**Hand-over after the visit to the home-rehabilitation dealer**

They want a soft, air-driven rehabilitation glove for people whose hand is weak or paralysed after a stroke. It bends and straightens the fingers and thumb, and comes with a hose and a small drive unit for the table. This order covers the right hand, size M, at 20,000 sets a year. It is a middle-priced product: families pay for it themselves, so cost matters, but it may not feel like a toy.

What they ask for:

- Hands 160 to 185 mm long and 80 to 95 mm wide.
- Finger joints bend 70° at the knuckle, 90° at the middle joint and 50° at the end joint. The thumb bends 45° at its base and 60° at its end. An empty hand closes in about 3 s.
- Thumb and fingers together hold a cup or ball of 0.2 kg.
- Any digit can be left out of the exercise, by the wearer's other hand and without tools.
- Switching off, or a dead battery, frees the whole hand within 3 s.
- Nothing stands more than 30 mm above the back of a digit.
- The drive unit fits in 200 x 150 x 75 mm with its hose unplugged. The whole set weighs under 850 g.
- Three hours on a charge, from an ordinary 5 V USB-C charger. An accessory switch comes in on a 3.5 mm jack plug.
- Half an hour a day for a year, about 70,000 bends.
- Used indoors on damp skin, and wiped with a wet cloth. The unit must survive a fall from a table, 0.8 m.

Our shop is a general one for consumer and medical goods: plastics, rubber, sheet metal, machining, printing, textile cutting and sewing, and final assembly. Outside suppliers cover castings, springs, circuit boards, tubing, motors, pumps and batteries.

# The design

**Bending a finger that has no hinge of ours**

Joint positions move with hand length, so I want an actuator that bends anywhere along the digit. It lies on the back, because the palm must stay free for the cup.

The wearer's joints lie about 10 mm below the top of the cloth. With the actuator's axis 12 mm above it, a full curl of 210° lengthens that axis by 22 mm x 3.67 rad = 81 mm, over a finger actuator of 105 mm. A plain rubber tube would have to stretch by 77% at every bend, and suction would flatten it instead of pulling the finger straight. A bellows unfolds to lengthen, and under suction it folds shut and pulls. I choose the bellows.

The folds have crests of 17.6 mm and roots of 11.6 mm, with a 0.6 mm wall. The mean inside diameter is 13.4 mm, so the working area is about 142 mm² and 120 kPa gives 17 N. The top of the actuator is 21 mm above the cloth.

I divide each digit into groups of four folds at 15 mm pitch. The knuckle gets two groups, the middle joint three and the end joint two. The little finger and the thumb have six groups each. One group cannot do the knuckle alone: opening it by 70° takes 27 mm, and by my estimate of wall stiffness that absorbs about 27 N, more than the air gives. At 35° a group absorbs 5 N.

**Where the thrust goes**

The bellows must push against something that doesn't stretch, or it pushes the pocket off the fingertip. Neoprene alone stretches. So a 1 mm braided polyester cord runs as an endless loop in the edge seam of each digit's strip, behind the inlet and round a stiff shoe over the fingertip. The middle of the cloth is gathered between the collars so that it can open. The cord lies 13 mm below the bellows axis at the first group and 19 mm below it from the fourth on (20.5 mm on the thumb). That distance is the lever.

To hold 0.2 kg by friction of 0.5 on two sides, the thumb presses with 2 N and each finger with 0.5 N. At the first group, where the lever to the tip is longest:

| Joint | Needed | Given at end of range, 120 kPa |
|---|---|---|
| Finger knuckle | 0.5 N x 98 mm = 0.05 N m | 0.15 to 0.19 N m |
| Middle joint | less | 0.19 to 0.25 N m |
| End joint | less | 0.27 N m |
| Little finger, outer joints | less | 0.17 to 0.22 N m |
| Thumb base | 2 N x 83 mm = 0.17 N m | 0.20 to 0.27 N m |
| Thumb end | less | 0.31 N m |

The thumb base sets the size. A bellows a quarter smaller in diameter would give 9.6 N, or 0.12 N m there even if its walls took nothing back, and drop the cup.

Between groups, an ABS collar holds each neck. It snaps over a small saddle sewn to the strip like a button, so the cloth is worked flat and the bellows goes on afterwards. At the wrist end, an inlet sleeve butts against two heels on a longer saddle. At the tip, the closed end is a bead caught in a cap, which is cemented on two posts that rise from the shoe through the cloth.

With the folds shut I estimate up to 21 N of thrust, 14 mm above the shoe's roof. Each 5.4 mm post carries 147 N mm, about 10 MPa. A 1.6 mm radius at its foot lowers the peak, and fits within the thickness of the cloth. The couple goes into the finger over the shoe's 26 mm (29 mm on the thumb), with a 1 mm neoprene pad over the nail.

**Making 33 fold groups per glove**

The folds strain by roughly 30% in a full bend, and more locally. Polyethylene would yield, so I use polyether TPU, Shore 80 A. I could blow each digit's bellows in one length, but I would need two lengths and would have little control of the wall at the crests. Instead I injection-mould one group, 660,000 a year from one design, and weld them into chains of six or seven. Each weld lies under a collar, where nothing flexes.

The group is moulded open, at 3.8 mm fold pitch, so that there is steel between the folds. It is then blown off its core: 16.0 mm core crests pass a 10.7 mm bore, a stretch of 50%. Pressed shut and heat-set, it springs back to a span of 11 mm. The straight digit holds it at 7 mm, where the folds are all but solid, and suction can't bend a finger backward. Bead and nipple are TPU too, so that they weld to the chain, but in a harder grade.

At this volume the other rigid plastic pieces are injection-moulded too, with draft, except the flat ones, such as the window, which are cut from sheet. The arches are open below so that they go over the bellows. Plain cloth pieces are die-cut. The three straps are laser-cut, which also marks their seams. Back, palm and pockets are cut flat and sewn on forms.

**Choosing digits, and letting go**

To leave a digit out I could give each one a solenoid valve. To let go without power they must stand open at rest, so each digit left out costs 0.5 W or more. With four out, 6.5 W becomes at least 8.5 W, and a 22 Wh pack lasts 2.6 h at most. I use five hand valves instead, in the tubes behind the digits. Each is a greased acetal plug in a polypropylene body, drawn into its 1:7 seat by a 21 N spring. The lever needs about 4 N at its tip. A plain plug would shut a left-out digit off from hose and room alike, and its air would stay until someone opened the valve. So a flat on the plug opens that digit to the room, down past the spring and out by two notches in the retainer's rim. In the quarter turn the flat reaches the digit's port at 27°, and the hose is lost only at 39°. In between, about 0.3 mm² stays open at the least, which by my estimate frees a finger's 20 mL in about 1 s. A lever left there leaks the hose's air, so it has to go to its stop. A manifold on the wrist splits the one hose. The glove then has no wire, and can be wiped.

In the unit, a bought diaphragm pump gives 3.5 L/min, +150 and -60 kPa. Two three-way solenoid valves swap its ports between filling and emptying. A relief valve opens at 130 kPa. A third solenoid valve is normally open and is held shut only during a session, so the red rocker switch, a flat pack or a controller reset vents every digit whose hand valve is open. A digit left out is open to the room already.

Closing all five digits opens 945° x 22 mm x 142 mm² = 52 mL. An empty hand needs about 40 kPa to overcome the folds' walls. With an estimated 60 mL of dead space, filled from -60 kPa, that takes 112 x 1.4 - 60 x 0.4 = 133 mL of free air. The pump moves 175 mL in 3 s at free flow, and less against pressure.

Two 18650 cells, the sensor, tubing, O-rings and screws are bought. The shells are flame-retardant ABS because of the cells. Pump and battery sit in ribbed cradles with foam, under steel bars. Leads plug into the underside of the board, which faces the fitter.

**Assembly and service**

Saddles and shoes go onto the strips while the cloth is open; then pockets, cords and palm are closed. Each leak-tested bellows is laid in its saddles, its inlet tube is pushed on, and sleeve and collars snap on. The cap is cemented last. Valves, the other tubes and the manifold follow. In the unit, the piped air set drops into the lower shell, the board is screwed into the upper one, and four screws join them. Battery and pump can be replaced. A bellows can't be without breaking its cap. The hose comes off by a quarter turn.

**Check against the note**

- Hand sizes: to be tested. The inside is 97.5 mm wide at the knuckles. In a full curl the finger grows up to 19 mm longer along the cord, and the back of the glove must stretch by that.
- Joint ranges: to be tested. Walls half as stiff again would leave 0.12 N m at the knuckle's end of range, not 0.15.
- Closing in 3 s: to be tested; the air balance leaves little to spare.
- Holding 0.2 kg: to be tested. By calculation the thumb base has a fifth in hand, for a relaxed hand and friction of 0.5. That leaves out the pull of the stretched cloth, which has to be measured and taken off. If it uses up the fifth, the cord must lie deeper at the thumb's base.
- Leaving a digit out: to be tested. Each digit has its valve and the lever needs only about 4 N, but the valves hang on soft tubes, so one hand has to hold and turn them.
- Freeing the hand in 3 s: to be tested. Wherever its lever stands, a digit is open to the hose or to the room. Those on the hose should vent in about 2 s.
- Height above a digit: met on a straight hand against a limit of 30 mm: 25.6 mm from nail to cap, and 27 mm at a finger's inlet sleeve, which stands on three layers of cloth. To be tested in a curl, where the collars pull the cloth up.
- Unit size: met, 176 x 130 x 63 mm over socket hooks, feet and switch, within 200 x 150 x 75 mm.
- Mass: met on estimate, 670 g; a piece-by-piece sum runs nearer 755 g, both under 850 g. To be weighed.
- Three hours: to be tested. At an average of 6.5 W, 22.2 Wh lasts 3.4 h; with the pump and all three solenoid valves on throughout, it would last 2.9 h. If the measured average exceeds 7.4 W, the pack must grow.
- USB-C: met. The charger is laid out for 5 V 2 A, and the 13 x 7 mm opening passes the standard's largest plug grip, 12.35 x 6.5 mm.
- Jack: not shown. The opening passes grips up to 7.5 mm, so the accessory's plug has to be measured, and the opening widened if that is thicker.
- 70,000 bends: to be tested. The heat-set folds are unproven, and the shoe's posts work at about nine tenths of their estimated fatigue limit.
- Wiping: to be tested. The glove has no electrical parts, and its valve springs are stainless, but the unit's switch and plug openings have no seals. A boot and covers must be added there. A digit left out is open to the room at its valve and could take in water, so all five levers should be turned back to the hose before wiping.
- Damp skin: not shown. The neoprene needs a skin-compatibility test to ISO 10993.
- Fall from 0.8 m: to be tested.
- Price: not costed.
- Not a toy: for the dealer to judge on a sample.

One more weakness stays open. Straightening is weaker than bending: 60 kPa x 142 mm² is 8.5 N. On the nearly straight finger I estimate that 7 N is left, which gives 7 N x 13 mm = 0.09 N m at the knuckle. A strongly clenched hand will not be opened. The dealer has to say how stiff a hand the glove must straighten; more than this needs a pump with deeper vacuum, or wider bellows.

design.py (build123d, millimetres) builds the pieces and their assembly, and ends with product, the parts list, where each made piece names the folder of its shop programs. Part 1 of 3:

FILE: design.py
"""Soft pneumatic rehabilitation glove, right hand, size M, with its hose and drive unit."""

import math
from functools import cache
from itertools import accumulate

from build123d import *


FROM_BASE = (Align.CENTER, Align.CENTER, Align.MIN)
DRAFT = 1  # degrees
TAPER = math.tan(math.radians(DRAFT))

# ---------------------------------------------------------------- actuators
PITCH = 15  # collar to collar
AXIS = 12  # bellows axis above the cloth
COLLAR_D, COLLAR_W = 18, 8
FOOT_W, FOOT_H, ARCH_WALL = 6, 7, 1.5
FOLDS, CREST_D = 4, 17.6
NECK_D, NECK_WALL, FOLD_WALL = 10, 1.5, 0.6
# A group of folds: pitch, diameters of crests, roots and socket, and the radius inside each turn. It is moulded open, stripped off its core over the socket, and heat-set
FOLD_SHUT, FOLD_MOULDED = ((PITCH - COLLAR_W) / FOLDS, CREST_D, 11.6, NECK_D, 0.25), (3.8, 17.2, 11.9, 11.9, 0.6)
LAP_L, LAP_D, LAP_LEAD = 4, NECK_D - 2 * FOLD_WALL, 0.3  # a neck is stepped down to go into the socket behind it
BEAD_D, BEAD_L, BEAD_R, BEAD_WALL = 14, 5, 2.3, 1.5  # the closed end, caught in the tip cap
SEAT_D, CORING_R, CORING_W = NECK_D + 0.1, 7, 1.2
# A saddle is sewn on the flat strip like a button, and its collar snaps over it
SADDLE_W, SADDLE_H, CRADLE_L, CRADLE_W, NEEDLE_D, NEEDLE_X, NEEDLE_Y = 14.8, 3, 3, 6, 1.4, 1.4, 4.8
CLAW_W, CLAW_H, CLAW_REACH, CLAW_PLAY = 3, 1.6, 0.6, 0.1
CAP_L, CAP_EDGE = 9, 1.5
SHUT_OFF = 4  # degrees, where core and cavity meet round the tip cap's slot
# A stiff shoe lines the strip over the whole end of the digit. Its two posts come up through the cloth, and the tip cap is cemented on them
SHOE_TAIL, SHOE_TOP, SHOE_WALL, SHOE_BELOW = 12, 1.6, 1, 1.5  # behind the cap's station; roof; skirt; how far the skirt goes past the seam
POST_D, POST_Y, POST_H, POST_CORE, POST_HOLE = 5.4, 4.5, 7, 2.6, 6.5
POST_ROOT = 1.6  # radius at a post's foot, which each stroke bends both ways; it lies within the cloth's thickness
NAIL_PAD_L, NAIL_PAD_W, NAIL_PAD_T, NAIL_PAD_LAP = 22, 10, 1, 1  # neoprene between shoe and nail, which laps the shoe's tail
SLEEVE_L, SLEEVE_R, SLEEVE_RING_D, SLEEVE_DRAFT = 22, 7, 12.8, 0.55
SLEEVE_WALL, SLEEVE_CLAW, SLEEVE_TACKS = 1.6, 19, (0, 9.5, 19)
LEDGE_W, LEDGE_H, HEEL_L, HEEL_H = 1.3, 1.4, 2, 1.8  # two ledges in the sleeve sit on its saddle, and butt against the saddle's heels
NIPPLE_FROM, NIPPLE_TO, NIPPLE_FLANGE, NIPPLE_WALL = -3.5, 13, 12, 1.5  # the flange passes between the ledges
WORK_KPA, RELIEF_KPA, PUMP_KPA, STROKE = 120, 130, 150, 3  # seconds for a free curl
PUSH_AREA, FOLD_RATE, FOLD_RISE = 142, 0.2, 0.0011  # for the drives' rating: mm2; N that a group's walls take back, per mm of its opening and per mm cubed
JOINT_DEEP = 10  # the wearer's joints, below the top of the cloth

# ---------------------------------------------------------------- tubes and valves
TUBE_D, TUBE_BORE, TUBE_BEND = 6, 4, 10
BARB_D, BARB_CREST, BARB_TIP, BARB_L, BARB_CONE, AIRWAY = 4.4, 4.8, 4.1, 7, 3, 2
BARREL_D, BARREL_UP, BARREL_DOWN = 11.4, 7, 5
# A spring draws the greased 1:7 plug into its seat with 21 N, wherever within FLOAT the two cones meet. The lever turns at 55 N mm or more
PLUG_D, PLUG_CONE, PORT_D, SEAT_END, FLOAT = 6.8, 4.1, 2.4, -3, 0.8
PLUG_FLAT, RIM_NOTCH = 2.4, (2, 1)  # a digit left out is open to the room: from the axis to the plug's flat; width and depth of the notches in the retainer's rim
SPRING_D, SPRING_WIRE, SPRING_COILS, SPRING_FREE, SPRING_L, SPRING_ROOM = 8.4, 0.9, 2, 8.5, 5.4, 9
STEM_END = SEAT_END - SPRING_L
LEVER_L, LEVER_W, LEVER_H, LEVER_Z, HUB_D, DIMPLE_D = 30, 4, 3.5, 9.5, 11, 5.6
LUG_H, LUG_ARC, LUGS = 3, 26, (90, 270)  # quarter-turn stops
RETAINER_D, RETAINER_T = 12, 1.4
STUD_D, STUD_BORE, STUD_FLARE = 4, 2, 0.7  # the plug's hollow stud, staked flush into the retainer

# ---------------------------------------------------------------- manifold
BOX_REAR, BOX_CORNER, BOX_PEAK, BOX_HALF, BOX_BOW, BOX_R = 20, -20, -25, 27, 31, 4
BOX_H, BOX_WALL, BOX_EDGE = 8.5, 1.6, 1.2  # each half
PLATE_INSET, PLATE_T = 2.4, 0.5
FRONT_NOTCHES, NOTCH_D = (-19.2, -6.3, 6.3, 19.2), 8
GALLERY_X, GALLERY_D, GALLERY_END, GALLERY_MOUTH, GALLERY_BORE = -1, 8, -20.5, 24, 5.2
PORTS = (-16.5, -5.5, 5.5, 16.5)
BUNG_L, BUNG_T, BUNG_BORE, CEMENT = 6, 1.2, 2.6, 0.05  # a solvent-cemented spigot
PINCH_X, PINCH_W, PINCH_D, EXIT_FLARE = 5.4, 1.8, 5.8, 0.6  # ribs that clamp hose and thumb tube behind the crests of their barbs
BOX_SCREW_X, BOX_SCREW_Y, BOX_SCREW_Z = 7.5, 23.6, -3.5
SEW_HOLES, SEW_D = [(x, y) for x in (-15, -10) for y in (-10, 0, 10)], 2

# ---------------------------------------------------------------- cloth
CLOTH, STRAP, HOOK = 2, 1.5, 1.6  # knit-faced neoprene, strap neoprene, hook tape
SKIRT = 1.5  # straight part of a strip's edge, down to the seam
# width, shoulder radius, straight depth of the pocket, length of the round nose, nose ahead of the cap's station
FINGER_CUT, THUMB_CUT = (22, 5.5, 2, 16, 16), (28, 7, 1.5, 17, 19)
SLIT = 4  # crease slit between pocket and band
ROOT_WIDTH = 19  # the black cloth under the thumb's first two groups
SPREAD, YOKE_FLARE = 6, 7  # how far an edge swings out to lie flat, and the thumb's to cover its ball
GATHER_W, GATHER_H, GATHER_SHORT, GATHER_BLEND = 6.6, 3, 1, 0.4  # the middle of the cloth is pressed up between two feet; its edges have no spare length
# The stay is a braided polyester cord, whipped taut into the seam all round a strip. At the first three groups it lies so far to each side and so deep; from there on, in the pocket's seam
STAY_D, FINGER_STAY, THUMB_STAY = 1, ((9.4, 1), (11.3, 4), (11.3, 2.5)), ((9.9, 1), (9.9, 2.5), (11, 5.5))
# The hand form, from wrist to knuckles: x, thumb edge, far edge, and heights at shares of the width. Its back bears knuckle panel and thumb root all over their laps.
BACK_SHARES, PALM_SHARES = (0.03, 0.08, 0.15, 0.24, 0.33, 0.42, 0.51, 0.6, 0.7, 0.8, 0.88, 0.96), (0.06, 0.2, 0.35, 0.5, 0.65, 0.8, 0.94)
FORM_EDGES = ((3, -29, 33), (-16, -32, 35), (-35, -38, 43), (-54, -44, 51), (-75, -46.5, 55))
BACK_HEIGHTS = ((10, 16, 22, 26, 28, 28, 28, 27, 25, 22, 18, 10), (11, 18, 24, 28, 29, 29.5, 29, 28, 26, 22, 18, 10), (15, 23, 28, 32, 33, 33, 32, 30, 26, 22, 17, 11),
                (16.5, 21.5, 30.5, 36, 34.5, 34.5, 35, 32.5, 28.5, 24.5, 16.5, 12), (14.5, 25.5, 36, 39, 37, 36.5, 37, 34.5, 30.5, 25.5, 17.5, 12.5))
PALM_DEPTHS = ((14, 23, 28, 29, 28, 24, 15), (15, 23, 26, 27, 26, 23, 14), (17, 24, 25, 24, 22, 19, 12), (19, 26, 23, 20, 18, 16, 11), (21, 27, 22, 17, 15, 14, 10))
# Bends of the die-cut panels: a point x, y of the blank, skew, angle, inner radius.
PANEL_BENDS = ((18.5, 0, 0, -75, 10), (39.5, 0, 0, 26, 4), (51.5, 0, 0, -31, 4), (85.5, 0, 0, -38, 4), (96, 0, 0, 35, 4), (110.5, 0, 0, -62, 4))
PANEL_REAR, PANEL_FRONT = ((121, -12), (112, -22), (92, -22), (88, -16), (46, -16), (42, -22), (25, -22), (20, -6), (12, 2), (0, 5)), 4
PANEL_SKIRT = ((10, 8), (13, 21), (17, 21), (18, 8))
FLAP_W, FLAP_L, FLAP_BENDS = 42, 106, ((22.7, 0, 13, -88.5, 12),)
# Straps: where the first tab lies on the hand; the blank's middle line as x, y and, where it is wider, its width; its bends.
# The thumb strap turns back through the web, clear of the index finger. A palm strap begins as a tab sewn flat on the back piece, and passes between two fingers on edge
STRAP_W = 13
STRAPS = {
    "Thumb strap": ((-50.5, -35, 21.5, -160, -18, -81),
        ((0, 0, 21), (17, 0, 21), (26, 0, 22), (46, 3, 21), (56, 6, 18), (63, 6), (91, 9), (105, 16), (112, 22), (119, 28), (128, 36), (140, 45)),
        ((26, 0, -10, -7, 14), (56, 6, -14, -139, 3), (91, 9, -13, 26, 8), (119, 28, 39, -79, 8))),
    "First palm strap": ((-49.5, 3.1, 26.4, -103, 2, 181),
        ((0, 0), (18, 0), (33, 8), (39, 21), (38, 35), (37, 46), (30, 55), (14, 57), (-9, 52), (-26, 50), (-38, 49), (-53, 46), (-70, 40), (-85, 31)),
        ((18, 0, -13, -88, 1.5), (-9, 52, 129, -91, 4), (-53, 46, 174, -47, 8))),
    "Second palm strap": ((-50, 23.3, 24, -112, 16, 180.5),
        ((0, 0), (18, 0), (30, 7), (37, 21), (39, 35), (35, 45), (25, 52), (9, 54), (-10, 51), (-25, 48), (-36, 45), (-48, 39), (-62, 29), (-75, 17)),
        ((18, 0, -21, -75, 1.5), (-10, 51, 140, -104, 4), (-48, 39, 185, -28, 8))),
}
HOOK_L, HOOK_W, HOOK_R, HOOK_X, TAB_HOOK, FLAP_HOOK_X = 25, 12, 3, 9.5, (11, 2.5), 59
STITCH_W, STITCH_DEEP, STITCH_INSET = 0.4, 0.3, 2
ZIGZAG_L, ZIGZAG_LEAN, ZIGZAG_UP, BINDING_W = 2, 30, 1.4, 5  # stitches along a strip's edge; the bound edge of cuff and flap
TOPSTITCHES = {"Thumb strap": (((27, -6), (42, -4.5), (50, 2)), ((37, 3), (44, 4.8), (50, 9))), "First palm strap": (((31, 2.5), (37.5, 8.5), (41, 16)), ((41, 16), (38, 17.5), (35, 18)))}  # arcs on the second flat
TONGUE_W, TONGUE_LEG, TONGUE_R, TONGUE_X = 26, 24, 4.1, 4  # the loop of cloth that tethers the manifold
TAG_W, TAG_T, TAG_OVAL, TAG_AT, TAG_WRAP, TAG_X, TAG_LEAN = 10.5, 0.4, (13, 21), (-19.5, -3), 300, 27, 14

UNIT_L, UNIT_W, UNIT_R, UNIT_WALL, UNIT_DRAFT = 160, 130, 18, 2.2, 1.5
LOWER_H, UPPER_H, LOWER_EDGE, UPPER_EDGE, LIP_H, LIP_T = 20, 36, 5, 7, 2, 1
WINDOW_INSET, WINDOW_T = 10, 1
FLOOR, CEILING = UNIT_WALL - LOWER_H, UPPER_H - WINDOW_T - UNIT_WALL
SHELL_SCREWS = [(x, y) for x in (-67, 67) for y in (-52, 52)]
SHELL_JOINT, WELL_D, SCREW_SEAT = 22, 6.4, 2  # height at which the screw towers meet the upper shell's bosses
BOSS_D, PILOT_D, PILOT_DEEP, CLEAR_D = 6.4, 2.3, 9.8, 3.2
FEET, FOOT_D, FOOT_T = [(x, y) for x in (-52, 52) for y in (-47, 47)], 10, 3
VENTS, VENT_L, VENT_W = [(14 + 4.5 * k, -52) for k in range(8)], 13, 1.8
PUMP_Y, PUMP_D, MOTOR_D, PUMP_HEAD, MOTOR_L, PUMP_FACE, PUMP_PORTS, MOTOR_TABS = 22, 27, 24.4, 30, 31, -1, 6.5, 9
WRAP_T, WRAP_L, WRAP_ARC, WRAP_SQUEEZE = 3, 26, 340, 0.9
WRAPS = {"Pump wrap": (-16, PUMP_D), "Motor wrap": (-46, MOTOR_D)}  # x, and the diameter within
RIB_T, CRADLE_TOP, STOP_W, STOP_PLAY = 1.5, -5, 11, 0.3
PUMP_STOP, PACK_STOP = (13, 11), (15, 14)  # height of an end stop, and length of its gusset
SOLENOID_X, SOLENOID_OFF, HEAD_D, COIL = 16, 30, 10, (20, 15, 13)
VENT_VALVE_AT = (51, -27)
EAR_AT, EAR_W, EAR_T = (-15, 12.5), 7, 1
SILENCER_D, SILENCER_L = 8, 12
PACK, PACK_AT, PAD_T, PAD_SQUEEZE = (68, 37, 18.6), (-24, -34.5), 3, 0.9  # two 18650 cells
BAR_SPAN, BAR_W, BAR_T = 44.6, 9.6, 2
SOCKET_D, SOCKET_L, SOCKET_FLANGE, FLANGE_T, SOCKET_BORE, SOCKET_DEEP, SOCKET_GALLERY = 11, 35, 21, 1.6, 7, 13, 5.6
VENT_PORT_X, VALVE_PORT_X, SENSOR_PORT_X = -9, -18, -30  # on the socket, from the shell's outer face
SPIGOT_D, SPIGOT_L, GRIP_D, GRIP_L, WING_SPAN, WING_L, WING_T = 6.8, 9.5, 8, 24, 22, 9, 2.4  # the spigot ends short of the vent port
# Bayonet: the plug's two ears pass between the socket's hooks and turn under them. Two blocks end the quarter turn both ways.
LOCK_T, LOCK_W, LOCK_R, LOCK_RAMP, LOCK_PLAY, CATCH_W, CATCH_T, BLOCK_TO = 2, 4, 6.6, 0.6, 0.3, 6, 2, 7
# Detent: a spring finger on each hook rides over a corner of the plug's cam, and drops on a flat at either stop.
CAM_X, CAM_L, CAM_D, CAM_FLATS, CAM_PLAY, FINGER_ROOT, FINGER_TIP = 12, 5, 9.2, 8.1, 0.02, 1.6, 1
RING_BORE, RING_CORD, GROOVE_D, GROOVE_W, GROOVES = 4.5, 1.5, 4.7, 2, (-7, -4)
RELIEF_X, RELIEF_D, RELIEF_L, SENSOR_AT, SENSOR_BODY = 30, 10, 12, (34, 42), (9, 10, 10)
BOARD_L, BOARD_W, BOARD_T, BOARD_Y, BOARD_TOP, BOARD_R = 112, 96, 1.6, -13.5, 24.5, 2
BOARD_SCREWS = [(-50, -52), (50, -52), (-50, 28), (50, 28), (0, -15)]
DISPLAY_AT, DISPLAY_OPENING = (0, 2), (52, 21)
KEYS_X, KEYS_Y, KEY_D, KEY_PROUD = [18 * k for k in range(-2, 3)], -31, 10, 1.5
SWITCH_H, SWITCH_GAP = 5, 0.3  # PTS645 tactile switch
KEYPAD, KEYPAD_WEB, KEYPAD_WALL = (92, 18), 0.8, 1.6
USB_X, USB_Z, USB_OPENING, JACK_X, JACK_Z, JACK_OPENING = -24, 1.6, (13, 7), 24, 2.5, 7.5
JACK_SETBACK, JACK_PEGS, JACK_PEG_D = 8.3, (-4.8, 2.2), 1.5  # PJ-320D jack, from the board's front edge
ROCKER_AT, ROCKER_FLANGE, ROCKER_BODY, ROCKER_OPENING = (0, 44), (21, 15, 2), (19, 12.7, 11), (19.2, 13)  # KCD1 snap-in rocker switch
ROCKER_TABS, ROCKER_DEEP = 3.5, 17.1
# Upright JST PH sockets on the board's underside, which faces the fitter: x, y, poles.
LEAD_SOCKETS = {"battery": (-50, -16, 3), "switch": (-39, -16, 2), "pump": (5, 29, 2), "pressure valve": (15, 29, 2), "suction valve": (25, 29, 2), "sensor": (37, 29, 3), "vent valve": (16, -15, 2)}
LEAD_PITCH, LEAD_D, LEAD_SOCKET_H = 2, 1.3, 6

# ---------------------------------------------------------------- the pose as worn
HAND = Pos(0, 0, 360) * Rot(0, -15, 0)  # x toward the elbow, z out of the back of the hand


def aim(x, y, z, yaw=0, pitch=0, roll=0):
    """A place whose x axis is turned by yaw, raised by pitch, and rolled."""
    return Pos(x, y, z) * Rot(0, 0, yaw) * Rot(0, -pitch, 0) * Rot(roll, 0, 0)


CUFF = HAND * aim(0, 0, 0, 0, 10, 20)
PANEL = HAND * aim(-80, -44, -2.7, 0, 3) * Rot(0, 0, 90) * Rot(0, -80, 0)
MANIFOLD = HAND * aim(-2, 4, 49.5, -2, 8, -2)
# Each finger on the knuckle panel: its flat, place across and along the blank, spread, droop.
SEATS = {"index": (1, 31, 0, 3, 2), "middle": (3, 57.5, 7, 0, -1.5), "ring": (3, 79, 7, -3, 0), "little": (5, 104.5, 0, -9, 1)}
THUMB = HAND * aim(-51, -43.5, -1, 17, 26, 66)
FLAP = CUFF * aim(-35, 42.1, 7.7, 65, -83.5, -1)
# The wearer's joints, and the fold groups that lie over each: name, groups, degrees in all. The ranges are those of a hand
FINGER_JOINTS = (("knuckle", 2, 70), ("middle joint", 3, 90), ("end joint", 2, 50))
JOINTS = {"index": FINGER_JOINTS, "middle": FINGER_JOINTS, "ring": FINGER_JOINTS,
          "little": (("knuckle", 2, 70), ("middle and end joints", 4, 140)),
          "thumb": (("base joint", 3, 45), ("end joint", 3, 60))}
VALVES = {"index": (24, 22), "middle": (17, 20), "ring": (30, -30), "little": (15, -32), "thumb": (22, 50)}  # behind the sleeve's bend, lean
SLEEVE_BEND, PORT_BEND = NIPPLE_TO + 5, 3  # where a tube turns, behind the sleeve's foot and ahead of a port
LOOP_CORNER, LOOP_REACH, LOOP_R = (41, -36, 25), 41, 15
HOSE_REACH = 35
UNIT = Pos(0, -95, LOWER_H + FOOT_T)  # origin in the shells' parting
HOSE_END = (140, UNIT.position.Y + PUMP_Y, UNIT.position.Z)
HOSE_WAY = ((56, 44, 378), (65, 48, 320), (68, 47, 228), (105, 36, 176), (HOSE_END[0], 8, HOSE_END[2]), HOSE_END)
HOSE_BENDS = (22, 40, 70, 70, 70, 30, 24)

# ================================================================ helpers


def spot(place, x=0, y=0, z=0):
    return (place * Pos(x, y, z)).position


def way(place, x=0, y=0, z=0):
    return spot(place, x, y, z) - place.position


def allowance(bend, thickness):
    angle, radius = bend[3:]
    return math.radians(abs(angle)) * (radius + thickness / 2)


def bend_root(bend, thickness):
    """In the blank: where a bend begins, x across it and y along it."""
    x, y, skew = bend[:3]
    return Pos(x, y) * Rot(0, 0, skew) * Pos(-allowance(bend, thickness) / 2, 0)


def bent(bend, thickness, share=1):
    """Where the blank lies once that share of a bend is made."""
    angle, radius = bend[3:]
    root, pivot = bend_root(bend, thickness), Pos(0, 0, thickness + radius if angle > 0 else -radius)
    return root * pivot * Rot(0, -angle * share, 0) * pivot.inverse() * Pos(-allowance(bend, thickness) * share, 0) * root.inverse()


def flats(bends, thickness):
    """The place of each flat of a folded blank."""
    places = [Location()]
    for bend in bends:
        places.append(places[-1] * bent(bend, thickness))
    return places


def fold(blank, bends, thickness):
    """The flats and rolls of a bent blank, as one solid."""
    solids, rest, far = [], blank, 600
    for bend, place in zip(bends, flats(bends, thickness)):
        root, width = bend_root(bend, thickness), allowance(bend, thickness)
        zone = (root.inverse() * rest & Pos(width / 2, 0) * Face.make_rect(width, far)).faces().sort_by_distance((0, 0, 0))[0]
        span = zone.bounding_box()
        before, rest = (rest - root * Pos(width / 2, span.center().Y) * Face.make_rect(width, span.size.Y + 1)).faces().sort_by_distance(root.position)
        solids.append(place * Solid.extrude(before, (0, 0, thickness)))
        marks = sorted({0, width, *(round(v.X, 3) for v in zone.vertices() if 0.01 < v.X < width - 0.01)})
        for a, b in zip(marks, marks[1:]):
            count, sections = 2 + math.ceil(abs(bend[3]) * (b - a) / width / 12), []
            for x in (a + (b - a) * k / count for k in range(count + 1)):
                inside = min(max(x, 1e-6), width - 1e-6)
                across = (zone & Edge.make_line((inside, -far), (inside, far))).bounding_box()
                corners = [(x, across.min.Y, 0), (x, across.max.Y, 0), (x, across.max.Y, thickness), (x, across.min.Y, thickness)]
                sections.append(place * bent(bend, thickness, x / width) * root * Wire.make_polygon(corners))
            solids.append(Solid.make_loft(sections))
    solids.append(flats(bends, thickness)[-1] * Solid.extrude(rest, (0, 0, thickness)))
    return solids[0].fuse(*solids[1:], tol=1e-3)


def outline(points):
    with BuildSketch() as sketch:
        with BuildLine():
            Polyline(*points, close=True)
        make_face()
    return sketch.face()


def turned(points, axis=Axis.X):
    """A solid of revolution from (along, radius) points."""
    with BuildPart() as part:
        with BuildSketch(Plane.XY if axis == Axis.X else Plane.XZ):
            add(outline(points if axis == Axis.X else [(r, z) for z, r in points]))
        revolve(axis=axis)
    return part.part


def post(d, z0, z1, draft=DRAFT):
    """A round pin or boss on the z axis, d across at z0 and narrower at z1."""
    return turned([(z0, 0), (z0, d / 2), (z1, d / 2 - abs(z1 - z0) * math.tan(math.radians(draft))), (z1, 0)], Axis.Z)


def pilot(d, mouth, bottom):
    """A tapping screw's hole on the z axis, with a lead-in."""
    lead = mouth + math.copysign(0.4, bottom - mouth)
    return turned([(mouth, 0), (mouth, d / 2 + 0.4), (lead, d / 2), (bottom, d / 2 - abs(bottom - lead) * math.tan(math.radians(0.3))), (bottom, 0)], Axis.Z)


def barb(root):
    """A barb for 6 x 4 tube along +x, from the axis to BARB_L beyond root."""
    tip = root + BARB_L
    return turned([(0, 0), (0, BARB_D / 2), (tip - BARB_CONE, BARB_D / 2), (tip - BARB_CONE, BARB_CREST / 2), (tip, BARB_TIP / 2), (tip, 0)])


def airway(root, beyond=0):
    """The bore of such a barb."""
    tip = root + BARB_L + beyond
    return turned([(0, 0), (0, AIRWAY / 2), (tip, AIRWAY / 2 + tip * math.tan(math.radians(0.6))), (tip, 0)])


def make_tube(points, radii):
    """6 x 4 tube through points, with a bend of its radius at each corner."""
    points = [Vector(p) for p in points]
    with BuildPart() as tube:
        with BuildLine() as path:
            start = points[0]
            for before, corner, after, radius in zip(points, points[1:], points[2:], radii):
                into, out = (corner - before).normalized(), (after - corner).normalized()
                reach = radius * math.tan(math.radians(into.get_angle(out)) / 2)
                Line(start, corner - into * reach)
                start = corner + out * reach
                TangentArc(corner - into * reach, start, tangent=into)
            Line(start, points[-1])
        with BuildSketch(Plane(points[0], z_dir=points[1] - points[0])):
            Circle(TUBE_D / 2)
            Circle(TUBE_BORE / 2, mode=Mode.SUBTRACT)
        sweep(path=path.wire())
    return tube.part


def make_screw(d, length=9.5):
    head, high = {2.2: (4.2, 1.8), 2.9: (5.5, 2.4)}[d]
    with BuildPart() as screw:
        add(turned([(-length, 0), (-length, 0.1 * d), (0.8 * d - length, d / 2), (0, d / 2), (0, head / 2), (0.58 * high, head / 2), (high, head / 3), (high, 0)], Axis.Z))
        with Locations((0, 0, high)):
            Box(head / 2, 0.5, high, mode=Mode.SUBTRACT)
            Box(0.5, head / 2, high, mode=Mode.SUBTRACT)
    return screw.part


# ================================================================ actuators
# A digit's frame: origin on the cloth under the inlet sleeve's foot, x toward the wrist, z away from the digit.
ON_AXIS = Pos(0, 0, AXIS)


def arch(inset):
    """The section of an inlet sleeve, or of the room in it."""
    half, top, r = COLLAR_D / 2 - inset, AXIS + COLLAR_D / 2 - inset, SLEEVE_R - inset
    with BuildSketch() as sketch:
        with BuildLine():
            Polyline((-half, top - r), (-half, 0), (half, 0), (half, top - r))
            FilletPolyline((half, top - r), (half, top), (-half, top), (-half, top - r), radius=r - 0.2)
        make_face()
    return sketch.face()


def archway():
    """The room for a bellows neck and for the saddle under it, open below."""
    r, leg, high = SEAT_D / 2, COLLAR_D / 2 - ARCH_WALL, FOOT_H - ARCH_WALL
    side = [(leg, -1), (leg, high - 0.4), (leg - 0.4, high), (r + 0.5, high), (r, high + 0.5), (r, AXIS)]
    with BuildSketch() as sketch:
        with BuildLine():
            Polyline(*((-y, z) for y, z in side[::-1]), *side)
            ThreePointArc((r, AXIS), (0, AXIS + r), (-r, AXIS))
        make_face()
    return sketch.face()


def claws():
    """The barbs at the foot of both legs."""
    leg, tip = (COLLAR_D - ARCH_WALL) / 2, SADDLE_W / 2 - CLAW_REACH
    return [outline([(side * y, z) for y, z in ((leg, 0), (leg, CLAW_H), (tip, CLAW_H), (tip, CLAW_H - 0.6), (SADDLE_W / 2, 0))][::side]) for side in (1, -1)]


def ledges():
    """The ribs inside both legs of an inlet sleeve."""
    leg, tip, seat = (COLLAR_D - ARCH_WALL) / 2, SADDLE_W / 2 - LEDGE_W, SADDLE_H + CLAW_PLAY
    return [outline([(side * y, z) for y, z in ((leg, seat), (leg, seat + LEDGE_H), (tip, seat + LEDGE_H), (tip, seat))][::side]) for side in (1, -1)]


def coring(face, floor):
    """The groove that keeps an arch's wall even, from a face along x to its floor."""
    with BuildPart() as groove:
        with BuildSketch(Plane.YZ.offset(face)):
            with BuildLine(mode=Mode.PRIVATE) as middle:
                Line((CORING_R, AXIS - 1), (CORING_R, AXIS))
                ThreePointArc((CORING_R, AXIS), (0, AXIS + CORING_R), (-CORING_R, AXIS))
                Line((-CORING_R, AXIS), (-CORING_R, AXIS - 1))
            SlotArc(middle.wire(), CORING_W)
        extrude(amount=abs(floor - face), dir=(floor - face, 0, 0), taper=DRAFT)
    return groove.part


@cache
def make_saddle(tacks=(0,), claw=(-CLAW_W / 2, CLAW_W / 2)):
    """Four needle holes at each of the tacks, a pocket for a claw in either side, and a cradle for the bellows."""
    with BuildPart() as saddle:
        with BuildSketch():
            with Locations((tacks[-1] / 2, 0)):
                RectangleRounded(tacks[-1] + FOOT_W, SADDLE_W, 0.8)
        extrude(amount=SADDLE_H)
        chamfer(saddle.faces().sort_by(Axis.Z)[-1].edges(), 0.4)
        with BuildSketch(Plane.XY.offset(SADDLE_H)):
            RectangleRounded(CRADLE_L, CRADLE_W, 0.8)
        extrude(amount=AXIS - SADDLE_H, taper=DRAFT)
        with Locations(ON_AXIS):
            Cylinder(SEAT_D / 2, FOOT_W, rotation=(0, 90, 0), mode=Mode.SUBTRACT)
        with Locations(*[(sum(claw) / 2, side * SADDLE_W / 2) for side in (-1, 1)]):
            Box(claw[1] - claw[0] + 2 * CLAW_PLAY, 2 * (CLAW_REACH + CLAW_PLAY), CLAW_H + CLAW_PLAY, align=FROM_BASE, mode=Mode.SUBTRACT)
        add([Pos(x + end * NEEDLE_X, side * NEEDLE_Y) * pilot(NEEDLE_D, SADDLE_H, 0) for x in tacks for end in (-1, 1) for side in (-1, 1)], mode=Mode.SUBTRACT)
    return saddle.part


@cache
def make_long_saddle():
    """Two heels on its tail take the bellows' thrust from the inlet sleeve."""
    root = CLAW_H + CLAW_PLAY
    with BuildPart() as saddle:
        with BuildSketch(Plane.XY.offset(root)):
            with Locations(*[(SLEEVE_CLAW + CLAW_PLAY, side * (SADDLE_W - LEDGE_W) / 2) for side in (-1, 1)]):
                Rectangle(HEEL_L, LEDGE_W, align=(Align.MIN, Align.CENTER))
        extrude(amount=SADDLE_H + HEEL_H - root)
        chamfer(saddle.edges().group_by(Axis.Z)[-1].group_by(Axis.X)[0], 0.5)
        add(make_saddle(SLEEVE_TACKS, (0, SLEEVE_CLAW)))
    return saddle.part


@cache
def make_collar():
    with BuildPart() as collar:
        with BuildSketch(Plane.YZ):
            with Locations((0, AXIS)):
                Circle(COLLAR_D / 2)
        extrude(amount=COLLAR_W / 2, both=True, taper=DRAFT)
        fillet(collar.faces().filter_by(Plane.YZ).edges(), 0.4)
        with BuildSketch(Plane.YZ):
            Rectangle(COLLAR_D, FOOT_H, align=(Align.CENTER, Align.MIN))
        extrude(amount=FOOT_W / 2, both=True, taper=DRAFT)
        extrude(Plane.YZ * archway(), amount=COLLAR_W / 2, both=True, taper=-DRAFT, mode=Mode.SUBTRACT)
        with BuildSketch(Plane.YZ):
            add(claws())
        extrude(amount=CLAW_W / 2, both=True, taper=DRAFT)
        add([coring(side * COLLAR_W / 2, side * ARCH_WALL / 2) for side in (-1, 1)], mode=Mode.SUBTRACT)
    return collar.part


def bellows_body(shape, air=False):
    """One pitch of a bellows from outside, or the air in it: a neck about the origin, a group of folds ahead of it, and a socket for the next neck."""
    step, crest_d, root_d, socket_d, turn = shape
    rear, root_r, crest_r = COLLAR_W / 2, turn + air * FOLD_WALL, turn + (not air) * FOLD_WALL
    roots = [Vector(-rear - k * step, d / 2 + turn) for k, d in enumerate((NECK_D, *[root_d] * (FOLDS - 1), socket_d))]
    first, last = (root - Vector(0, root_r) for root in (roots[0], roots[-1]))
    mouth, lap, bore = last.X - LAP_L, LAP_D / 2, NECK_D / 2 - NECK_WALL
    if air:
        neck = [(rear, bore), (NECK_WALL - rear, bore)]
    else:
        neck = [(rear, lap - LAP_LEAD), (rear - LAP_LEAD, lap), (rear - LAP_L, lap), (rear - LAP_L, NECK_D / 2)]
    with BuildPart() as body:
        with BuildSketch():
            with BuildLine():
                Polyline(last, (mouth, last.Y), (mouth, 0), (rear, 0), *neck, first)
                for behind, ahead in zip(roots, roots[1:]):
                    crest = Vector(behind.X - step / 2, crest_d / 2 - turn - FOLD_WALL)
                    for side, root in ((1, behind), (-1, ahead)):
                        normal = (root - crest).normalized().rotate(Axis.Z, side * math.degrees(math.acos((root_r + crest_r) / (root - crest).length)))
                        low, high = root - normal * root_r, crest + normal * crest_r
                        TangentArc(crest + Vector(0, crest_r), high, tangent=(side, 0))
                        Line(high, low)
                        TangentArc(root - Vector(0, root_r), low, tangent=(-side, 0))
            make_face()
        revolve(axis=Axis.X)
    return body.part


@cache
def make_bellows(shape=FOLD_SHUT):
    """One group of folds. Heat-set, it spans 11 mm free; on the straight digit it is all but solid, so suction can't bend the digit backward."""
    # A digit's bellows is a chain of these injection mouldings, not one blown length. Each socket is lap-welded on the next neck under a collar, where nothing flexes
    with BuildPart() as bellows:
        add(bellows_body(shape))
        add(bellows_body(shape, air=True), mode=Mode.SUBTRACT)
    return bellows.part


CAP_X = (COLLAR_W - CAP_L) / 2  # the middle of tip cap, bead and posts
POSTS = [(CAP_X, side * POST_Y) for side in (-1, 1)]


def bead_bore():
    mouth, floor, r = CAP_X + BEAD_L / 2, CAP_X - BEAD_L / 2 + BEAD_WALL, NECK_D / 2
    return turned([(floor, 0), (floor, r - BEAD_WALL / 2), (floor + BEAD_WALL / 2, r), (mouth - LAP_LEAD, r), (mouth, r + LAP_LEAD), (mouth, 0)])


@cache
def make_bellows_end():
    """A bead that caps the last socket."""
    with BuildPart() as end:
        with Locations((CAP_X, 0)):
            Cylinder(BEAD_D / 2, BEAD_L, rotation=(0, 90, 0))
        fillet(end.edges().filter_by(GeomType.CIRCLE), BEAD_R)
        add(bead_bore(), mode=Mode.SUBTRACT)
    return end.part


NIPPLE_SHOULDER = COLLAR_W / 2 + CLAW_PLAY


def nipple_throat():
    mouth = NECK_D / 2 - NECK_WALL - NIPPLE_WALL
    return turned([(NIPPLE_FROM, 0), (NIPPLE_FROM, mouth), (NIPPLE_SHOULDER, mouth - 0.1), (NIPPLE_SHOULDER, PORT_D / 2 + 0.12), (NIPPLE_TO, PORT_D / 2), (NIPPLE_TO, 0)])


@cache
def make_nipple():
    """Its spigot fills the first neck."""
    r, rear = NECK_D / 2 - NECK_WALL, NIPPLE_SHOULDER + NIPPLE_WALL
    with BuildPart() as nipple:
        add(turned([(NIPPLE_FROM, 0), (NIPPLE_FROM + 0.1, r - 0.5), (NIPPLE_FROM + 1, r), (NIPPLE_SHOULDER, r),
                    (NIPPLE_SHOULDER + 0.05, NIPPLE_FLANGE / 2), (rear - 0.15, NIPPLE_FLANGE / 2), (rear, 0)]))
        add(barb(NIPPLE_TO - BARB_L))
        add(nipple_throat(), mode=Mode.SUBTRACT)
    return nipple.part


def hood(radius, length, lean=SLEEVE_DRAFT, flare=SLEEVE_DRAFT):
    """An arch of that radius about the bellows' axis, that long on the cloth. Its ends lean in and its sides flare out, for a mould that opens upward."""
    flare = math.radians(flare)
    y, z = radius * math.cos(flare), AXIS + radius * math.sin(flare)
    with BuildPart() as part:
        with BuildSketch(Plane.YZ):
            with BuildLine():
                Polyline((-y, z), (-y - z * math.tan(flare), 0), (y + z * math.tan(flare), 0), (y, z))
                ThreePointArc((y, z), (0, AXIS + radius), (-y, z))
            make_face()
        extrude(amount=length, both=True)
        for end in (-1, 1):
            split(bisect_by=Plane((end * length / 2, 0, 0), z_dir=(end, 0, math.tan(math.radians(lean)))), keep=Keep.BOTTOM)
    return part.part


def arch_edges(part, end):
    return part.faces().sort_by(Axis.X)[end].edges().filter_by(lambda e: e.center().Z > 1)


def cap_hollows():
    """The room for the bead and the shoe's posts, and the slot for the neck in the wall behind it."""
    with BuildPart() as room:
        add(hood(POST_Y + POST_D / 2 + CEMENT - AXIS * math.tan(math.radians(SLEEVE_DRAFT)), POST_D + 2 * CEMENT))
        fillet(arch_edges(room, 0) + arch_edges(room, -1), POST_D / 2 - 0.2)
    return [Pos(CAP_X, 0) * room.part, Pos(COLLAR_W / 2 - 1, 0) * hood(SEAT_D / 2, CAP_L, SHUT_OFF, SHUT_OFF)]


@cache
def make_tip_cap():
    """The bead pushes on the front wall, and under suction pulls on the rear wall, which laps it by 2 mm."""
    with BuildPart() as cap:
        add(Pos(CAP_X, 0) * hood(COLLAR_D / 2, CAP_L))
        fillet(arch_edges(cap, 0), CAP_EDGE)
        fillet(arch_edges(cap, -1), CAP_EDGE / 2)
        add(cap_hollows(), mode=Mode.SUBTRACT)
    return cap.part


@cache
def make_inlet_sleeve():
    with BuildPart() as sleeve:
        extrude(Plane.YZ * arch(0), amount=SLEEVE_L, dir=(1, 0, 0), taper=SLEEVE_DRAFT)
        extrude(Plane.YZ.offset(SLEEVE_WALL) * arch(ARCH_WALL), amount=SLEEVE_L, dir=(1, 0, 0), taper=-SLEEVE_DRAFT, mode=Mode.SUBTRACT)
        with BuildSketch(Plane.YZ):
            with Locations((0, AXIS)):
                Circle(SLEEVE_RING_D / 2)
                Rectangle(SLEEVE_RING_D, AXIS - FOOT_H, align=(Align.CENTER, Align.MAX))
        extrude(amount=COLLAR_W / 2, both=True, taper=SLEEVE_DRAFT)
        extrude(Plane.YZ * archway(), amount=COLLAR_W / 2, both=True, taper=-SLEEVE_DRAFT, mode=Mode.SUBTRACT)
        with BuildSketch(Plane.YZ):
            add([*claws(), *ledges()])
        extrude(amount=SLEEVE_CLAW, taper=SLEEVE_DRAFT)
    return sleeve.part


# ================================================================ hand valves


def barrel():
    return turned([(-BARREL_DOWN, 0), (-BARREL_DOWN, BARREL_D / 2 - BARREL_DOWN * TAPER), (0, BARREL_D / 2), (BARREL_UP, BARREL_D / 2 - BARREL_UP * TAPER), (BARREL_UP, 0)], Axis.Z)


def plug_taper(top=BARREL_UP, bottom=SEAT_END):
    return post(PLUG_D + 2 * top * math.tan(math.radians(PLUG_CONE)), top, bottom, PLUG_CONE)


def sector(start, arc, z0, z1, radius):
    with BuildPart() as part:
        with Locations(Pos(0, 0, z0) * Rot(0, 0, start)):
            Cylinder(radius, z1 - z0, arc_size=arc, align=(Align.NONE, Align.NONE, Align.NONE))
    return part.part


@cache
def make_valve_body():
    with BuildPart() as body:
        add([barrel(), barb(BARREL_D / 2), Rot(0, 0, 180) * barb(BARREL_D / 2)])
        add([plug_taper(), post(SPRING_ROOM, -BARREL_DOWN, SEAT_END), airway(BARREL_D / 2), Rot(0, 0, 180) * airway(BARREL_D / 2)], mode=Mode.SUBTRACT)
        add([sector(lug - LUG_ARC / 2, 90 + LUG_ARC, BARREL_UP - LUG_H, BARREL_UP, BARREL_D) for lug in LUGS], mode=Mode.SUBTRACT)
    return body.part


def plug_cores():
    """The dimple in the lever, and the bore of the stud."""
    return post(DIMPLE_D, LEVER_Z + LEVER_H, PORT_D / 2 + 1.5, 3), post(STUD_BORE, STEM_END - 2 * RETAINER_T, -PORT_D / 2 - 1.5, 0.5)


def stud_head(play=0):
    """The stud as it is staked, or the countersunk hole for it."""
    end, r = STEM_END - RETAINER_T, STUD_D / 2
    return turned([(STEM_END, 0), (STEM_END, r + play), (end + STUD_FLARE - play, r + play), (end, r + STUD_FLARE), (end, 0)], Axis.Z)


def plug_port(beyond=0):
    start, end = -PLUG_D / 2 - 1, PLUG_D / 2 + 1 + beyond
    return Rot(0, 90, 0) * post(PORT_D, start, end, -0.6)


def plug_vent():
    """The flat that joins the digit's port to the room round the spring. It reaches that port before the plug's own port has left it."""
    with BuildPart() as vent:
        with Locations(Pos(0, PLUG_FLAT, PORT_D / 2) * Rot(-DRAFT, 0, 0)):
            Box(PLUG_D, PLUG_D, PORT_D / 2 - STEM_END + 0.3, align=(Align.CENTER, Align.MIN, Align.MAX))
    return vent.part


def lever_outline(z):
    inset = (z - LEVER_Z) * TAPER
    with BuildSketch(Plane.XY.offset(z)) as lever:
        SlotOverall(LEVER_L - 2 * inset, LEVER_W - 2 * inset)
        Circle(HUB_D / 2 - inset)
        fillet(lever.vertices().filter_by(lambda v: abs(v.X) < HUB_D / 2), 2.5 + inset)
    return lever.sketch


@cache
def make_valve_plug(staked=True):
    spare = (stud_head().volume - math.pi * STUD_D**2 / 4 * RETAINER_T) / (math.pi * (STUD_D**2 - STUD_BORE**2) / 4)
    with BuildPart() as plug:
        loft([lever_outline(LEVER_Z), lever_outline(LEVER_Z + LEVER_H)], ruled=True)
        fillet(plug.faces().sort_by(Axis.Z)[-1].edges(), 0.6)
        shoulder = BARREL_UP + FLOAT
        add([post(HUB_D - 0.2, LEVER_Z, shoulder), plug_taper(shoulder, STEM_END), stud_head() if staked else post(STUD_D, STEM_END, STEM_END - RETAINER_T - spare, 0)])
        add([sector(lug - LUG_ARC / 2, LUG_ARC, shoulder - LUG_H, shoulder, HUB_D / 2 - 0.2) for lug in LUGS])
        add(plug_cores(), mode=Mode.SUBTRACT)
        add(plug_port(), mode=Mode.SUBTRACT)
        add(plug_vent(), mode=Mode.SUBTRACT)
    return plug.part


@cache
def make_valve_spring():
    with BuildPart() as spring:
        Cylinder(SPRING_D / 2, SPRING_L, align=FROM_BASE)
        Cylinder(SPRING_D / 2 - SPRING_WIRE, SPRING_L, align=FROM_BASE, mode=Mode.SUBTRACT)
    return spring.part


def retainer_room():
    return post(SPRING_ROOM, -BARREL_DOWN - FLOAT, STEM_END)


@cache
def make_valve_retainer():
    with BuildPart() as retainer:
        add(post(RETAINER_D, -BARREL_DOWN - FLOAT, STEM_END - RETAINER_T))
        fillet(retainer.edges().sort_by(Axis.Z)[0], 0.6)
        add([retainer_room(), stud_head(0.08)], mode=Mode.SUBTRACT)
        # The notches let air out even where the rim comes to lie against the body
        add(rib(-RETAINER_D, RETAINER_D, 0, -BARREL_DOWN - FLOAT, -BARREL_DOWN - FLOAT - RIM_NOTCH[1], RIM_NOTCH[0]), mode=Mode.SUBTRACT)
    return retainer.part


# ================================================================ manifold
def manifold_outline(inset, z=0):
    with BuildSketch(Plane.XY.offset(z)) as sketch:
        with BuildLine():
            rear, corner, half = BOX_REAR - inset, BOX_CORNER + inset, BOX_HALF - inset
            Line((rear, -half), (rear, half))
            ThreePointArc((rear, half), (0, BOX_BOW - inset), (corner, half))
            ThreePointArc((corner, half), (BOX_PEAK + inset, 0), (corner, -half))
            ThreePointArc((corner, -half), (0, inset - BOX_BOW), (rear, -half))
        make_face()
        fillet(sketch.vertices(), max(BOX_R - inset, 1))
    return sketch.sketch


def manifold_block(inset, height, edge=0):
    """Half of the manifold, or the room in it, from the parting to a height above or below."""
    lean, sign = abs(height) * math.tan(math.radians(1.5)), math.copysign(1, height)
    with BuildPart() as part:
        loft([manifold_outline(inset), manifold_outline(inset + lean, height)], ruled=True)
        if edge:
            fillet(part.faces().sort_by(Axis.Z)[-1 if sign > 0 else 0].edges(), edge)
    return part.part


def rib(x0, x1, y, z0, z1, thick=1.4):
    """A drafted rib along x, with its root at z0."""
    with BuildPart() as part:
        with BuildSketch(Plane.XY.offset(z0)):
            with Locations(((x0 + x1) / 2, y)):
                Rectangle(x1 - x0, thick)
        extrude(amount=abs(z1 - z0), dir=(0, 0, z1 - z0), taper=0.6)
    return part.part


def manifold_notches():
    with BuildPart() as part:
        with Locations(*[(BOX_PEAK + 2, y) for y in FRONT_NOTCHES]):
            Cylinder(NOTCH_D / 2, 12, rotation=(0, 90, 0))
        r = TUBE_D / 2 + 0.1
        add([Pos(BOX_REAR, y) * turned([(-3, 0), (-3, r), (-1, r), (0, r + EXIT_FLARE), (3, r + EXIT_FLARE), (3, 0)]) for y in (PORTS[0], PORTS[-1])])
    return part.part


def pinch_notches():
    return [Pos(PINCH_X, y) * turned([(-2, 0), (-2, PINCH_D / 2), (2, PINCH_D / 2), (2, 0)]) for y in (PORTS[0], PORTS[-1])]


BOX_SCREWS = [Pos(BOX_SCREW_X, side * BOX_SCREW_Y) for side in (-1, 1)]


def manifold_floor(sign):
    return sign * (BOX_H - BOX_WALL - PLATE_T * (sign > 0))


def manifold_room(sign):
    return manifold_block(BOX_WALL, manifold_floor(sign))


def manifold_half(sign):
    floor = manifold_floor(sign)
    with BuildPart() as part:
        add(manifold_block(0, sign * BOX_H, BOX_EDGE))
        add(manifold_room(sign), mode=Mode.SUBTRACT)
        add([rib(GALLERY_X - 6, PINCH_X, y, floor, sign * 0.3) for y in ((PORTS[0] + PORTS[1]) / 2, (PORTS[2] + PORTS[3]) / 2)])
        add([Pos(PINCH_X, y) * Rot(0, 0, 90) * rib(-6.5, 6.5, 0, floor, sign * 0.3, PINCH_W) for y in (PORTS[0], PORTS[-1])])
        with Locations((GALLERY_X, 0)):
            Cylinder(GALLERY_D / 2, 2 * GALLERY_MOUTH, rotation=(90, 0, 0), mode=Mode.SUBTRACT)
        add([manifold_notches(), *pinch_notches()], mode=Mode.SUBTRACT)
    return part.part


def box_wells():
    return [at * post(5, -BOX_H, BOX_SCREW_Z) for at in BOX_SCREWS]


@cache
def make_manifold_base():
    with BuildPart() as base:
        add(manifold_half(-1))
        add([at * post(7.4, BOX_WALL - BOX_H, 0) for at in BOX_SCREWS])
        add(box_wells(), mode=Mode.SUBTRACT)
        add([at * post(2.5, 0, BOX_SCREW_Z, 0.5) for at in BOX_SCREWS], mode=Mode.SUBTRACT)
        add([at * post(4.9, 0, -1.5) for at in BOX_SCREWS], mode=Mode.SUBTRACT)  # the cover's bosses locate here
        add([Pos(x, y) * post(SEW_D, -BOX_H, manifold_floor(-1)) for x, y in SEW_HOLES], mode=Mode.SUBTRACT)
    return base.part


def cover_pilots():
    return [at * pilot(1.8, -1.5, manifold_floor(1) + 0.3) for at in BOX_SCREWS]


@cache
def make_manifold_cover():
    ceiling = manifold_floor(1)
    with BuildPart() as cover:
        add(manifold_half(1))
        add([at * post(4.95, ceiling, -1.5) for at in BOX_SCREWS])
        add(cover_pilots(), mode=Mode.SUBTRACT)
        extrude(manifold_outline(PLATE_INSET - 0.15, BOX_H), amount=-PLATE_T, mode=Mode.SUBTRACT)
    return cover.part


@cache
def make_manifold_plate():
    with BuildPart() as plate:
        extrude(manifold_outline(PLATE_INSET), amount=PLATE_T)
    return plate.part


DISTRIBUTOR_PORTS = [Pos(0, y) * Rot(0, 0, 180) for y in PORTS] + [Pos(0, PORTS[0]), Pos(0, PORTS[-1])]


def gallery(beyond=0):
    return Rot(-90, 0, 0) * post(GALLERY_BORE + 2 * beyond * math.tan(math.radians(0.6)), GALLERY_MOUTH + beyond, GALLERY_END + 1.4, 0.6)

@cache
def make_distributor():
    with BuildPart() as distributor:
        add(Rot(-90, 0, 0) * post(GALLERY_D, GALLERY_MOUTH, GALLERY_END, 0))
        add([at * barb(GALLERY_D / 2) for at in DISTRIBUTOR_PORTS])
        add([gallery(), *(at * airway(GALLERY_D / 2) for at in DISTRIBUTOR_PORTS)], mode=Mode.SUBTRACT)
    return distributor.part


@cache
def make_bung():
    with BuildPart() as bung:
        add([post(GALLERY_D, 0, BUNG_T), post(GALLERY_BORE - 2 * CEMENT, 0, -BUNG_L, 0.6)])
        chamfer(bung.edges().sort_by(Axis.Z)[0], 0.3)
        add(post(BUNG_BORE, -BUNG_L, 0), mode=Mode.SUBTRACT)
    return bung.part


# ================================================================ cloth
def form_arch(edges, heights, inset):
    """One section of half the hand form, or the line that lies inset within it."""
    x, y0, y1 = edges
    points = [(x, y0, 0), *((x, y0 + share * (y1 - y0), h) for share, h in zip(BACK_SHARES if heights in BACK_HEIGHTS else PALM_SHARES, heights)), (x, y1, 0)]
    run = [0, *accumulate(math.dist(a, b) for a, b in zip(points, points[1:]))]
    arch, count = Edge.make_spline(points, [(0, 0.05, 1), (0, 0.05, -1)], parameters=run, scale=False), 2 * len(points)
    line = [arch @ (k / count) + Vector(0, (arch % (k / count)).Z, -(arch % (k / count)).Y) * inset for k in range(count + 1)]
    line[0], line[-1] = Vector(x, y0 + inset, 0), Vector(x, y1 - inset, 0)
    return Edge.make_spline(line, parameters=list(range(count + 1)))


@cache
def hand_form(heights, inset):
    """Half of the hand form, standing on its parting."""
    arches = [form_arch(edges, row, inset) for edges, row in zip(FORM_EDGES, heights)]
    with BuildPart() as form:
        loft([Face(Wire([arch, Edge.make_line(arch @ 1, arch @ 0)])) for arch in arches])
    return form.part


def half_shell(heights):
    """The cloth over one half of the hand form, with the seam of the cuff's binding."""
    seam = Pos(FORM_EDGES[0][0] - BINDING_W, 0) * Box(STITCH_W, FLAP_L, FLAP_L) - hand_form(heights, STITCH_DEEP)
    with BuildPart() as shell:
        add(hand_form(heights, 0))
        add(hand_form(heights, CLOTH), mode=Mode.SUBTRACT)
        add(seam, mode=Mode.SUBTRACT)
    return shell.part


@cache
def make_back_piece():
    return half_shell(BACK_HEIGHTS)


@cache
def make_palm_piece():
    return mirror(half_shell(PALM_DEPTHS), Plane.XY)


def folded(blank, bends, thickness=CLOTH):
    solid = fold(blank, bends, thickness)
    with BuildPart() as part:
        add(solid)
    return part.part


def panel_blank():
    front = []
    for _, across, along, spread, _ in SEATS.values():
        hinge = Pos(across, along) * Rot(0, 0, spread)
        front += [tuple(spot(hinge, side * (FINGER_CUT[0] - 1.5) / 2, PANEL_FRONT))[:2] for side in (-1, 1)]
    return outline([*PANEL_SKIRT, *front, (PANEL_REAR[0][0], front[-1][1] - 2), *PANEL_REAR][::-1])


@cache
def make_knuckle_panel():
    return folded(panel_blank(), PANEL_BENDS)


def strip_section(cut, inset, wider=0, higher=0):
    width, radius = cut[:2]
    with BuildSketch(Plane.YZ) as sketch:
        with Locations((0, higher - inset)):
            Rectangle(width + wider - 2 * inset, radius + SKIRT + higher - inset, align=(Align.CENTER, Align.MAX))
        fillet(sketch.vertices().group_by(Axis.Y)[-1], radius - inset)
    return sketch.sketch


def tip_plan(cut, inset, rear):
    """A fingertip from above, from x = rear to its round nose."""
    width, _, _, nose, ahead = cut
    with BuildSketch() as sketch:
        with Locations((nose - ahead, 0)):
            Ellipse(nose - inset, width / 2 - inset)
            Rectangle(2 * nose, width, align=(Align.MIN, Align.CENTER), mode=Mode.SUBTRACT)
            Rectangle(rear - nose + ahead, width - 2 * inset, align=(Align.MIN, Align.CENTER))
    return sketch.sketch


def tip_form(cut, inset, rear):
    plan = Pos(0, 0, -inset) * tip_plan(cut, inset, rear)
    with BuildPart() as form:
        extrude(plan, amount=cut[1] + SKIRT - inset, dir=(0, 0, -1))
        fillet(form.faces().sort_by(Axis.Z)[-1].edges().filter_by(lambda e: e.center().X < rear - 0.01), cut[1] - inset)
    return form.part


def gather(cut, inset):
    """The ridge of spare cloth between two feet."""
    half = GATHER_W / 2 - inset
    with BuildPart() as ridge:
        extrude(Pos(PITCH / 2, 0) * strip_section(cut, inset, -GATHER_SHORT, GATHER_H), amount=half, both=True)
        fillet(ridge.faces().filter_by(Plane.YZ).edges().filter_by(lambda e: e.center().Z > 0.1 - cut[1] - SKIRT), half - 0.2)
    return ridge.part


# The strip on the back of a digit is one cloth, from its tail under the inlet sleeve to its nose, with no seam across it.
# Each length: its cut, the width that it is trimmed to, and how far its two edges swing out at each x behind its foot.
TAIL = PITCH + SLEEVE_L
STRIP_LENGTHS = {
    "Finger root": (FINGER_CUT, COLLAR_D, ((0, 0, 0), (PITCH / 2, SPREAD, SPREAD), (TAIL, SPREAD, SPREAD))),
    "Finger strip": (FINGER_CUT, None, ((0, 0, 0), (PITCH, 0, 0))),
    "Waist strip": (FINGER_CUT, FINGER_CUT[0], ((0, 0, 0), (PITCH / 2, SPREAD, SPREAD), (PITCH, 0, 0))),
    "Finger tip": (FINGER_CUT, None, ()),
    "Thumb root": (THUMB_CUT, ROOT_WIDTH, ((0, YOKE_FLARE, SPREAD), (TAIL, YOKE_FLARE, SPREAD))),
    "Thumb waist": (THUMB_CUT, ROOT_WIDTH, ((0, YOKE_FLARE, 0), (PITCH, YOKE_FLARE, SPREAD))),
    "Thumb yoke": (THUMB_CUT, None, ((0, 0, 0), (PITCH, YOKE_FLARE, 0))),
    "Thumb strip": (THUMB_CUT, None, ((0, 0, 0), (PITCH, 0, 0))),
    "Thumb tip": (THUMB_CUT, None, ()),
}


@cache
def strip_form(name, inset):
    """A length of strip from outside, or the pad that it lies on."""
    cut, _, edges = STRIP_LENGTHS[name]
    with BuildPart() as form:
        if edges:
            loft([Pos(x, (far - near) / 2) * strip_section(cut, inset, near + far) for x, near, far in edges], ruled=True)
        else:
            add(tip_form(cut, inset, PITCH))
        add(gather(cut, inset))
        fillet(form.edges(Select.NEW), GATHER_BLEND + inset)
    return form.part


def zigzag(form):
    """The stitches over the two edges of a length of strip, or round its nose."""
    base = form.faces().sort_by(Axis.Z)[0]
    for rim in Wire.combine(base.edges().filter_by(Axis.Y, reverse=True)):
        count = 2 * int(rim.length / ZIGZAG_L / 2.2)
        for k in range(count):
            at = Plane(rim @ ((k + 0.5) / count) + Vector(0, 0, ZIGZAG_UP), rim % ((k + 0.5) / count), (0, 0, 1))
            yield Location(at) * Rot(0, ZIGZAG_LEAN * (-1) ** k, 0)


@cache
def make_strip(name):
    _, width, edges = STRIP_LENGTHS[name]
    with BuildPart() as strip:
        add(strip_form(name, 0))
        add(strip_form(name, CLOTH), mode=Mode.SUBTRACT)
        if width:
            Box(4 * TAIL, width - 0.2, 2 * PITCH, mode=Mode.INTERSECT)
        else:
            with Locations(*zigzag(strip_form(name, 0))):
                Box(ZIGZAG_L, 2 * STITCH_DEEP, STITCH_W, mode=Mode.SUBTRACT)
        if not edges:
            with Locations(*POSTS):
                Hole(POST_HOLE / 2, 2 * CLOTH)
    return strip.part


def pocket_form(cut, inset, rear=2.5 * PITCH):
    """The pad's side of a fingertip, below the seam at z = 0."""
    plan = tip_plan(cut, inset, rear)
    half = Pos(0, 0, -cut[2]) * (plan & Pos(0, cut[0] / 2) * Face.make_rect(4 * rear, cut[0]))
    with BuildPart() as form:
        extrude(plan, amount=cut[2], dir=(0, 0, -1))
        revolve(half, Axis((0, 0, -cut[2]), (-1, 0, 0)), 180)
    return form.part


@cache
def make_pocket(cut):
    with BuildPart() as pocket:
        add(pocket_form(cut, 0))
        add(pocket_form(cut, CLOTH), mode=Mode.SUBTRACT)
    return pocket.part


def band_flat(cut):
    whole = 2 * cut[2] + math.pi * (cut[0] - CLOTH) / 2
    return whole, ((whole / 2, 0, 0, -180, cut[0] / 2 - CLOTH),)


def band_place(cut):
    return Pos(0, CLOTH - cut[0] / 2, 0) * Rot(0, 0, 90) * Rot(0, 90, 0) * Rot(180, 0, 0)


def band_blank(cut):
    whole, half = band_flat(cut)[0], PITCH / 2
    with BuildSketch() as sketch:
        with BuildLine():
            Polyline((0, -half), (0, half), (whole, half), (whole, -half))
            ThreePointArc((whole, -half), (whole / 2, SLIT - half), (0, -half))
        make_face()
    return sketch.face()


@cache
def make_band(cut):
    solid = band_place(cut) * fold(band_blank(cut), band_flat(cut)[1], CLOTH)
    with BuildPart() as band:
        add(solid)
    return band.part


def shoe_rim(cut):
    return -cut[1] - SKIRT - SHOE_BELOW


def shoe_form(cut, inset, top):
    """A shoe from outside, or the room for the fingertip in it."""
    lean = (top - shoe_rim(cut)) * TAPER
    plans = [Pos(0, 0, z) * tip_plan(cut, inset + more, SHOE_TAIL + PITCH) for z, more in ((shoe_rim(cut), 0), (top, lean))]
    with BuildPart() as form:
        loft(plans, ruled=True)
        fillet(form.faces().sort_by(Axis.Z)[-1].edges().filter_by(Axis.Y, reverse=True), cut[1] - inset)
    return form.part


def shoe_hollows(cut):
    """The room for the fingertip, and the cores of the posts."""
    return [shoe_form(cut, CLOTH + SHOE_WALL, -CLOTH - SHOE_TOP), *(Pos(at) * post(POST_CORE, -CLOTH - 2 * SHOE_TOP, AXIS - BEAD_D / 2 - SHOE_WALL) for at in POSTS)]


@cache
def make_shoe(cut):
    """The stay runs round its nose, and takes the bellows' thrust. Their couple goes into the digit over the shoe's 26 mm."""
    with BuildPart() as shoe:
        add(shoe_form(cut, CLOTH, -CLOTH))
        split(bisect_by=Plane((SHOE_TAIL, 0, shoe_rim(cut)), z_dir=(1, 0, 3 * TAPER)), keep=Keep.BOTTOM)
        add([Pos(at) * post(POST_D + 2 * (CLOTH + SHOE_TOP) * math.tan(math.radians(SLEEVE_DRAFT)), -CLOTH - SHOE_TOP, POST_H, SLEEVE_DRAFT) for at in POSTS])
        fillet(shoe.edges(Select.NEW), POST_ROOT)
        chamfer(shoe.edges().group_by(Axis.Z)[-1], 0.4)
        with Locations(ON_AXIS):
            Cylinder(BEAD_D / 2, CAP_L, rotation=(0, 90, 0), mode=Mode.SUBTRACT)
        add(shoe_hollows(cut), mode=Mode.SUBTRACT)
    return shoe.part


def nail_pad_blank():
    with BuildSketch() as sketch:
        SlotOverall(NAIL_PAD_L, NAIL_PAD_W)
    return sketch.face()


@cache
def make_nail_pad():
    with BuildPart() as pad:
        extrude(nail_pad_blank(), amount=NAIL_PAD_T)
    return pad.part


# ================================================================ places
def digit_frame(name):
    if name == "thumb":
        return THUMB
    flat, across, along, spread, droop = SEATS[name]
    return PANEL * flats(PANEL_BENDS, CLOTH)[flat] * Pos(across, along, 2 * CLOTH) * aim(0, 0, 0, spread - 90, droop)


DIGITS = {name: digit_frame(name) for name in JOINTS}
GROUPS = {name: sum(count for _, count, _ in joints) for name, joints in JOINTS.items()}
FINGERS = list(SEATS)
DISTRIBUTOR = MANIFOLD * Pos(GALLERY_X, 0, 0)
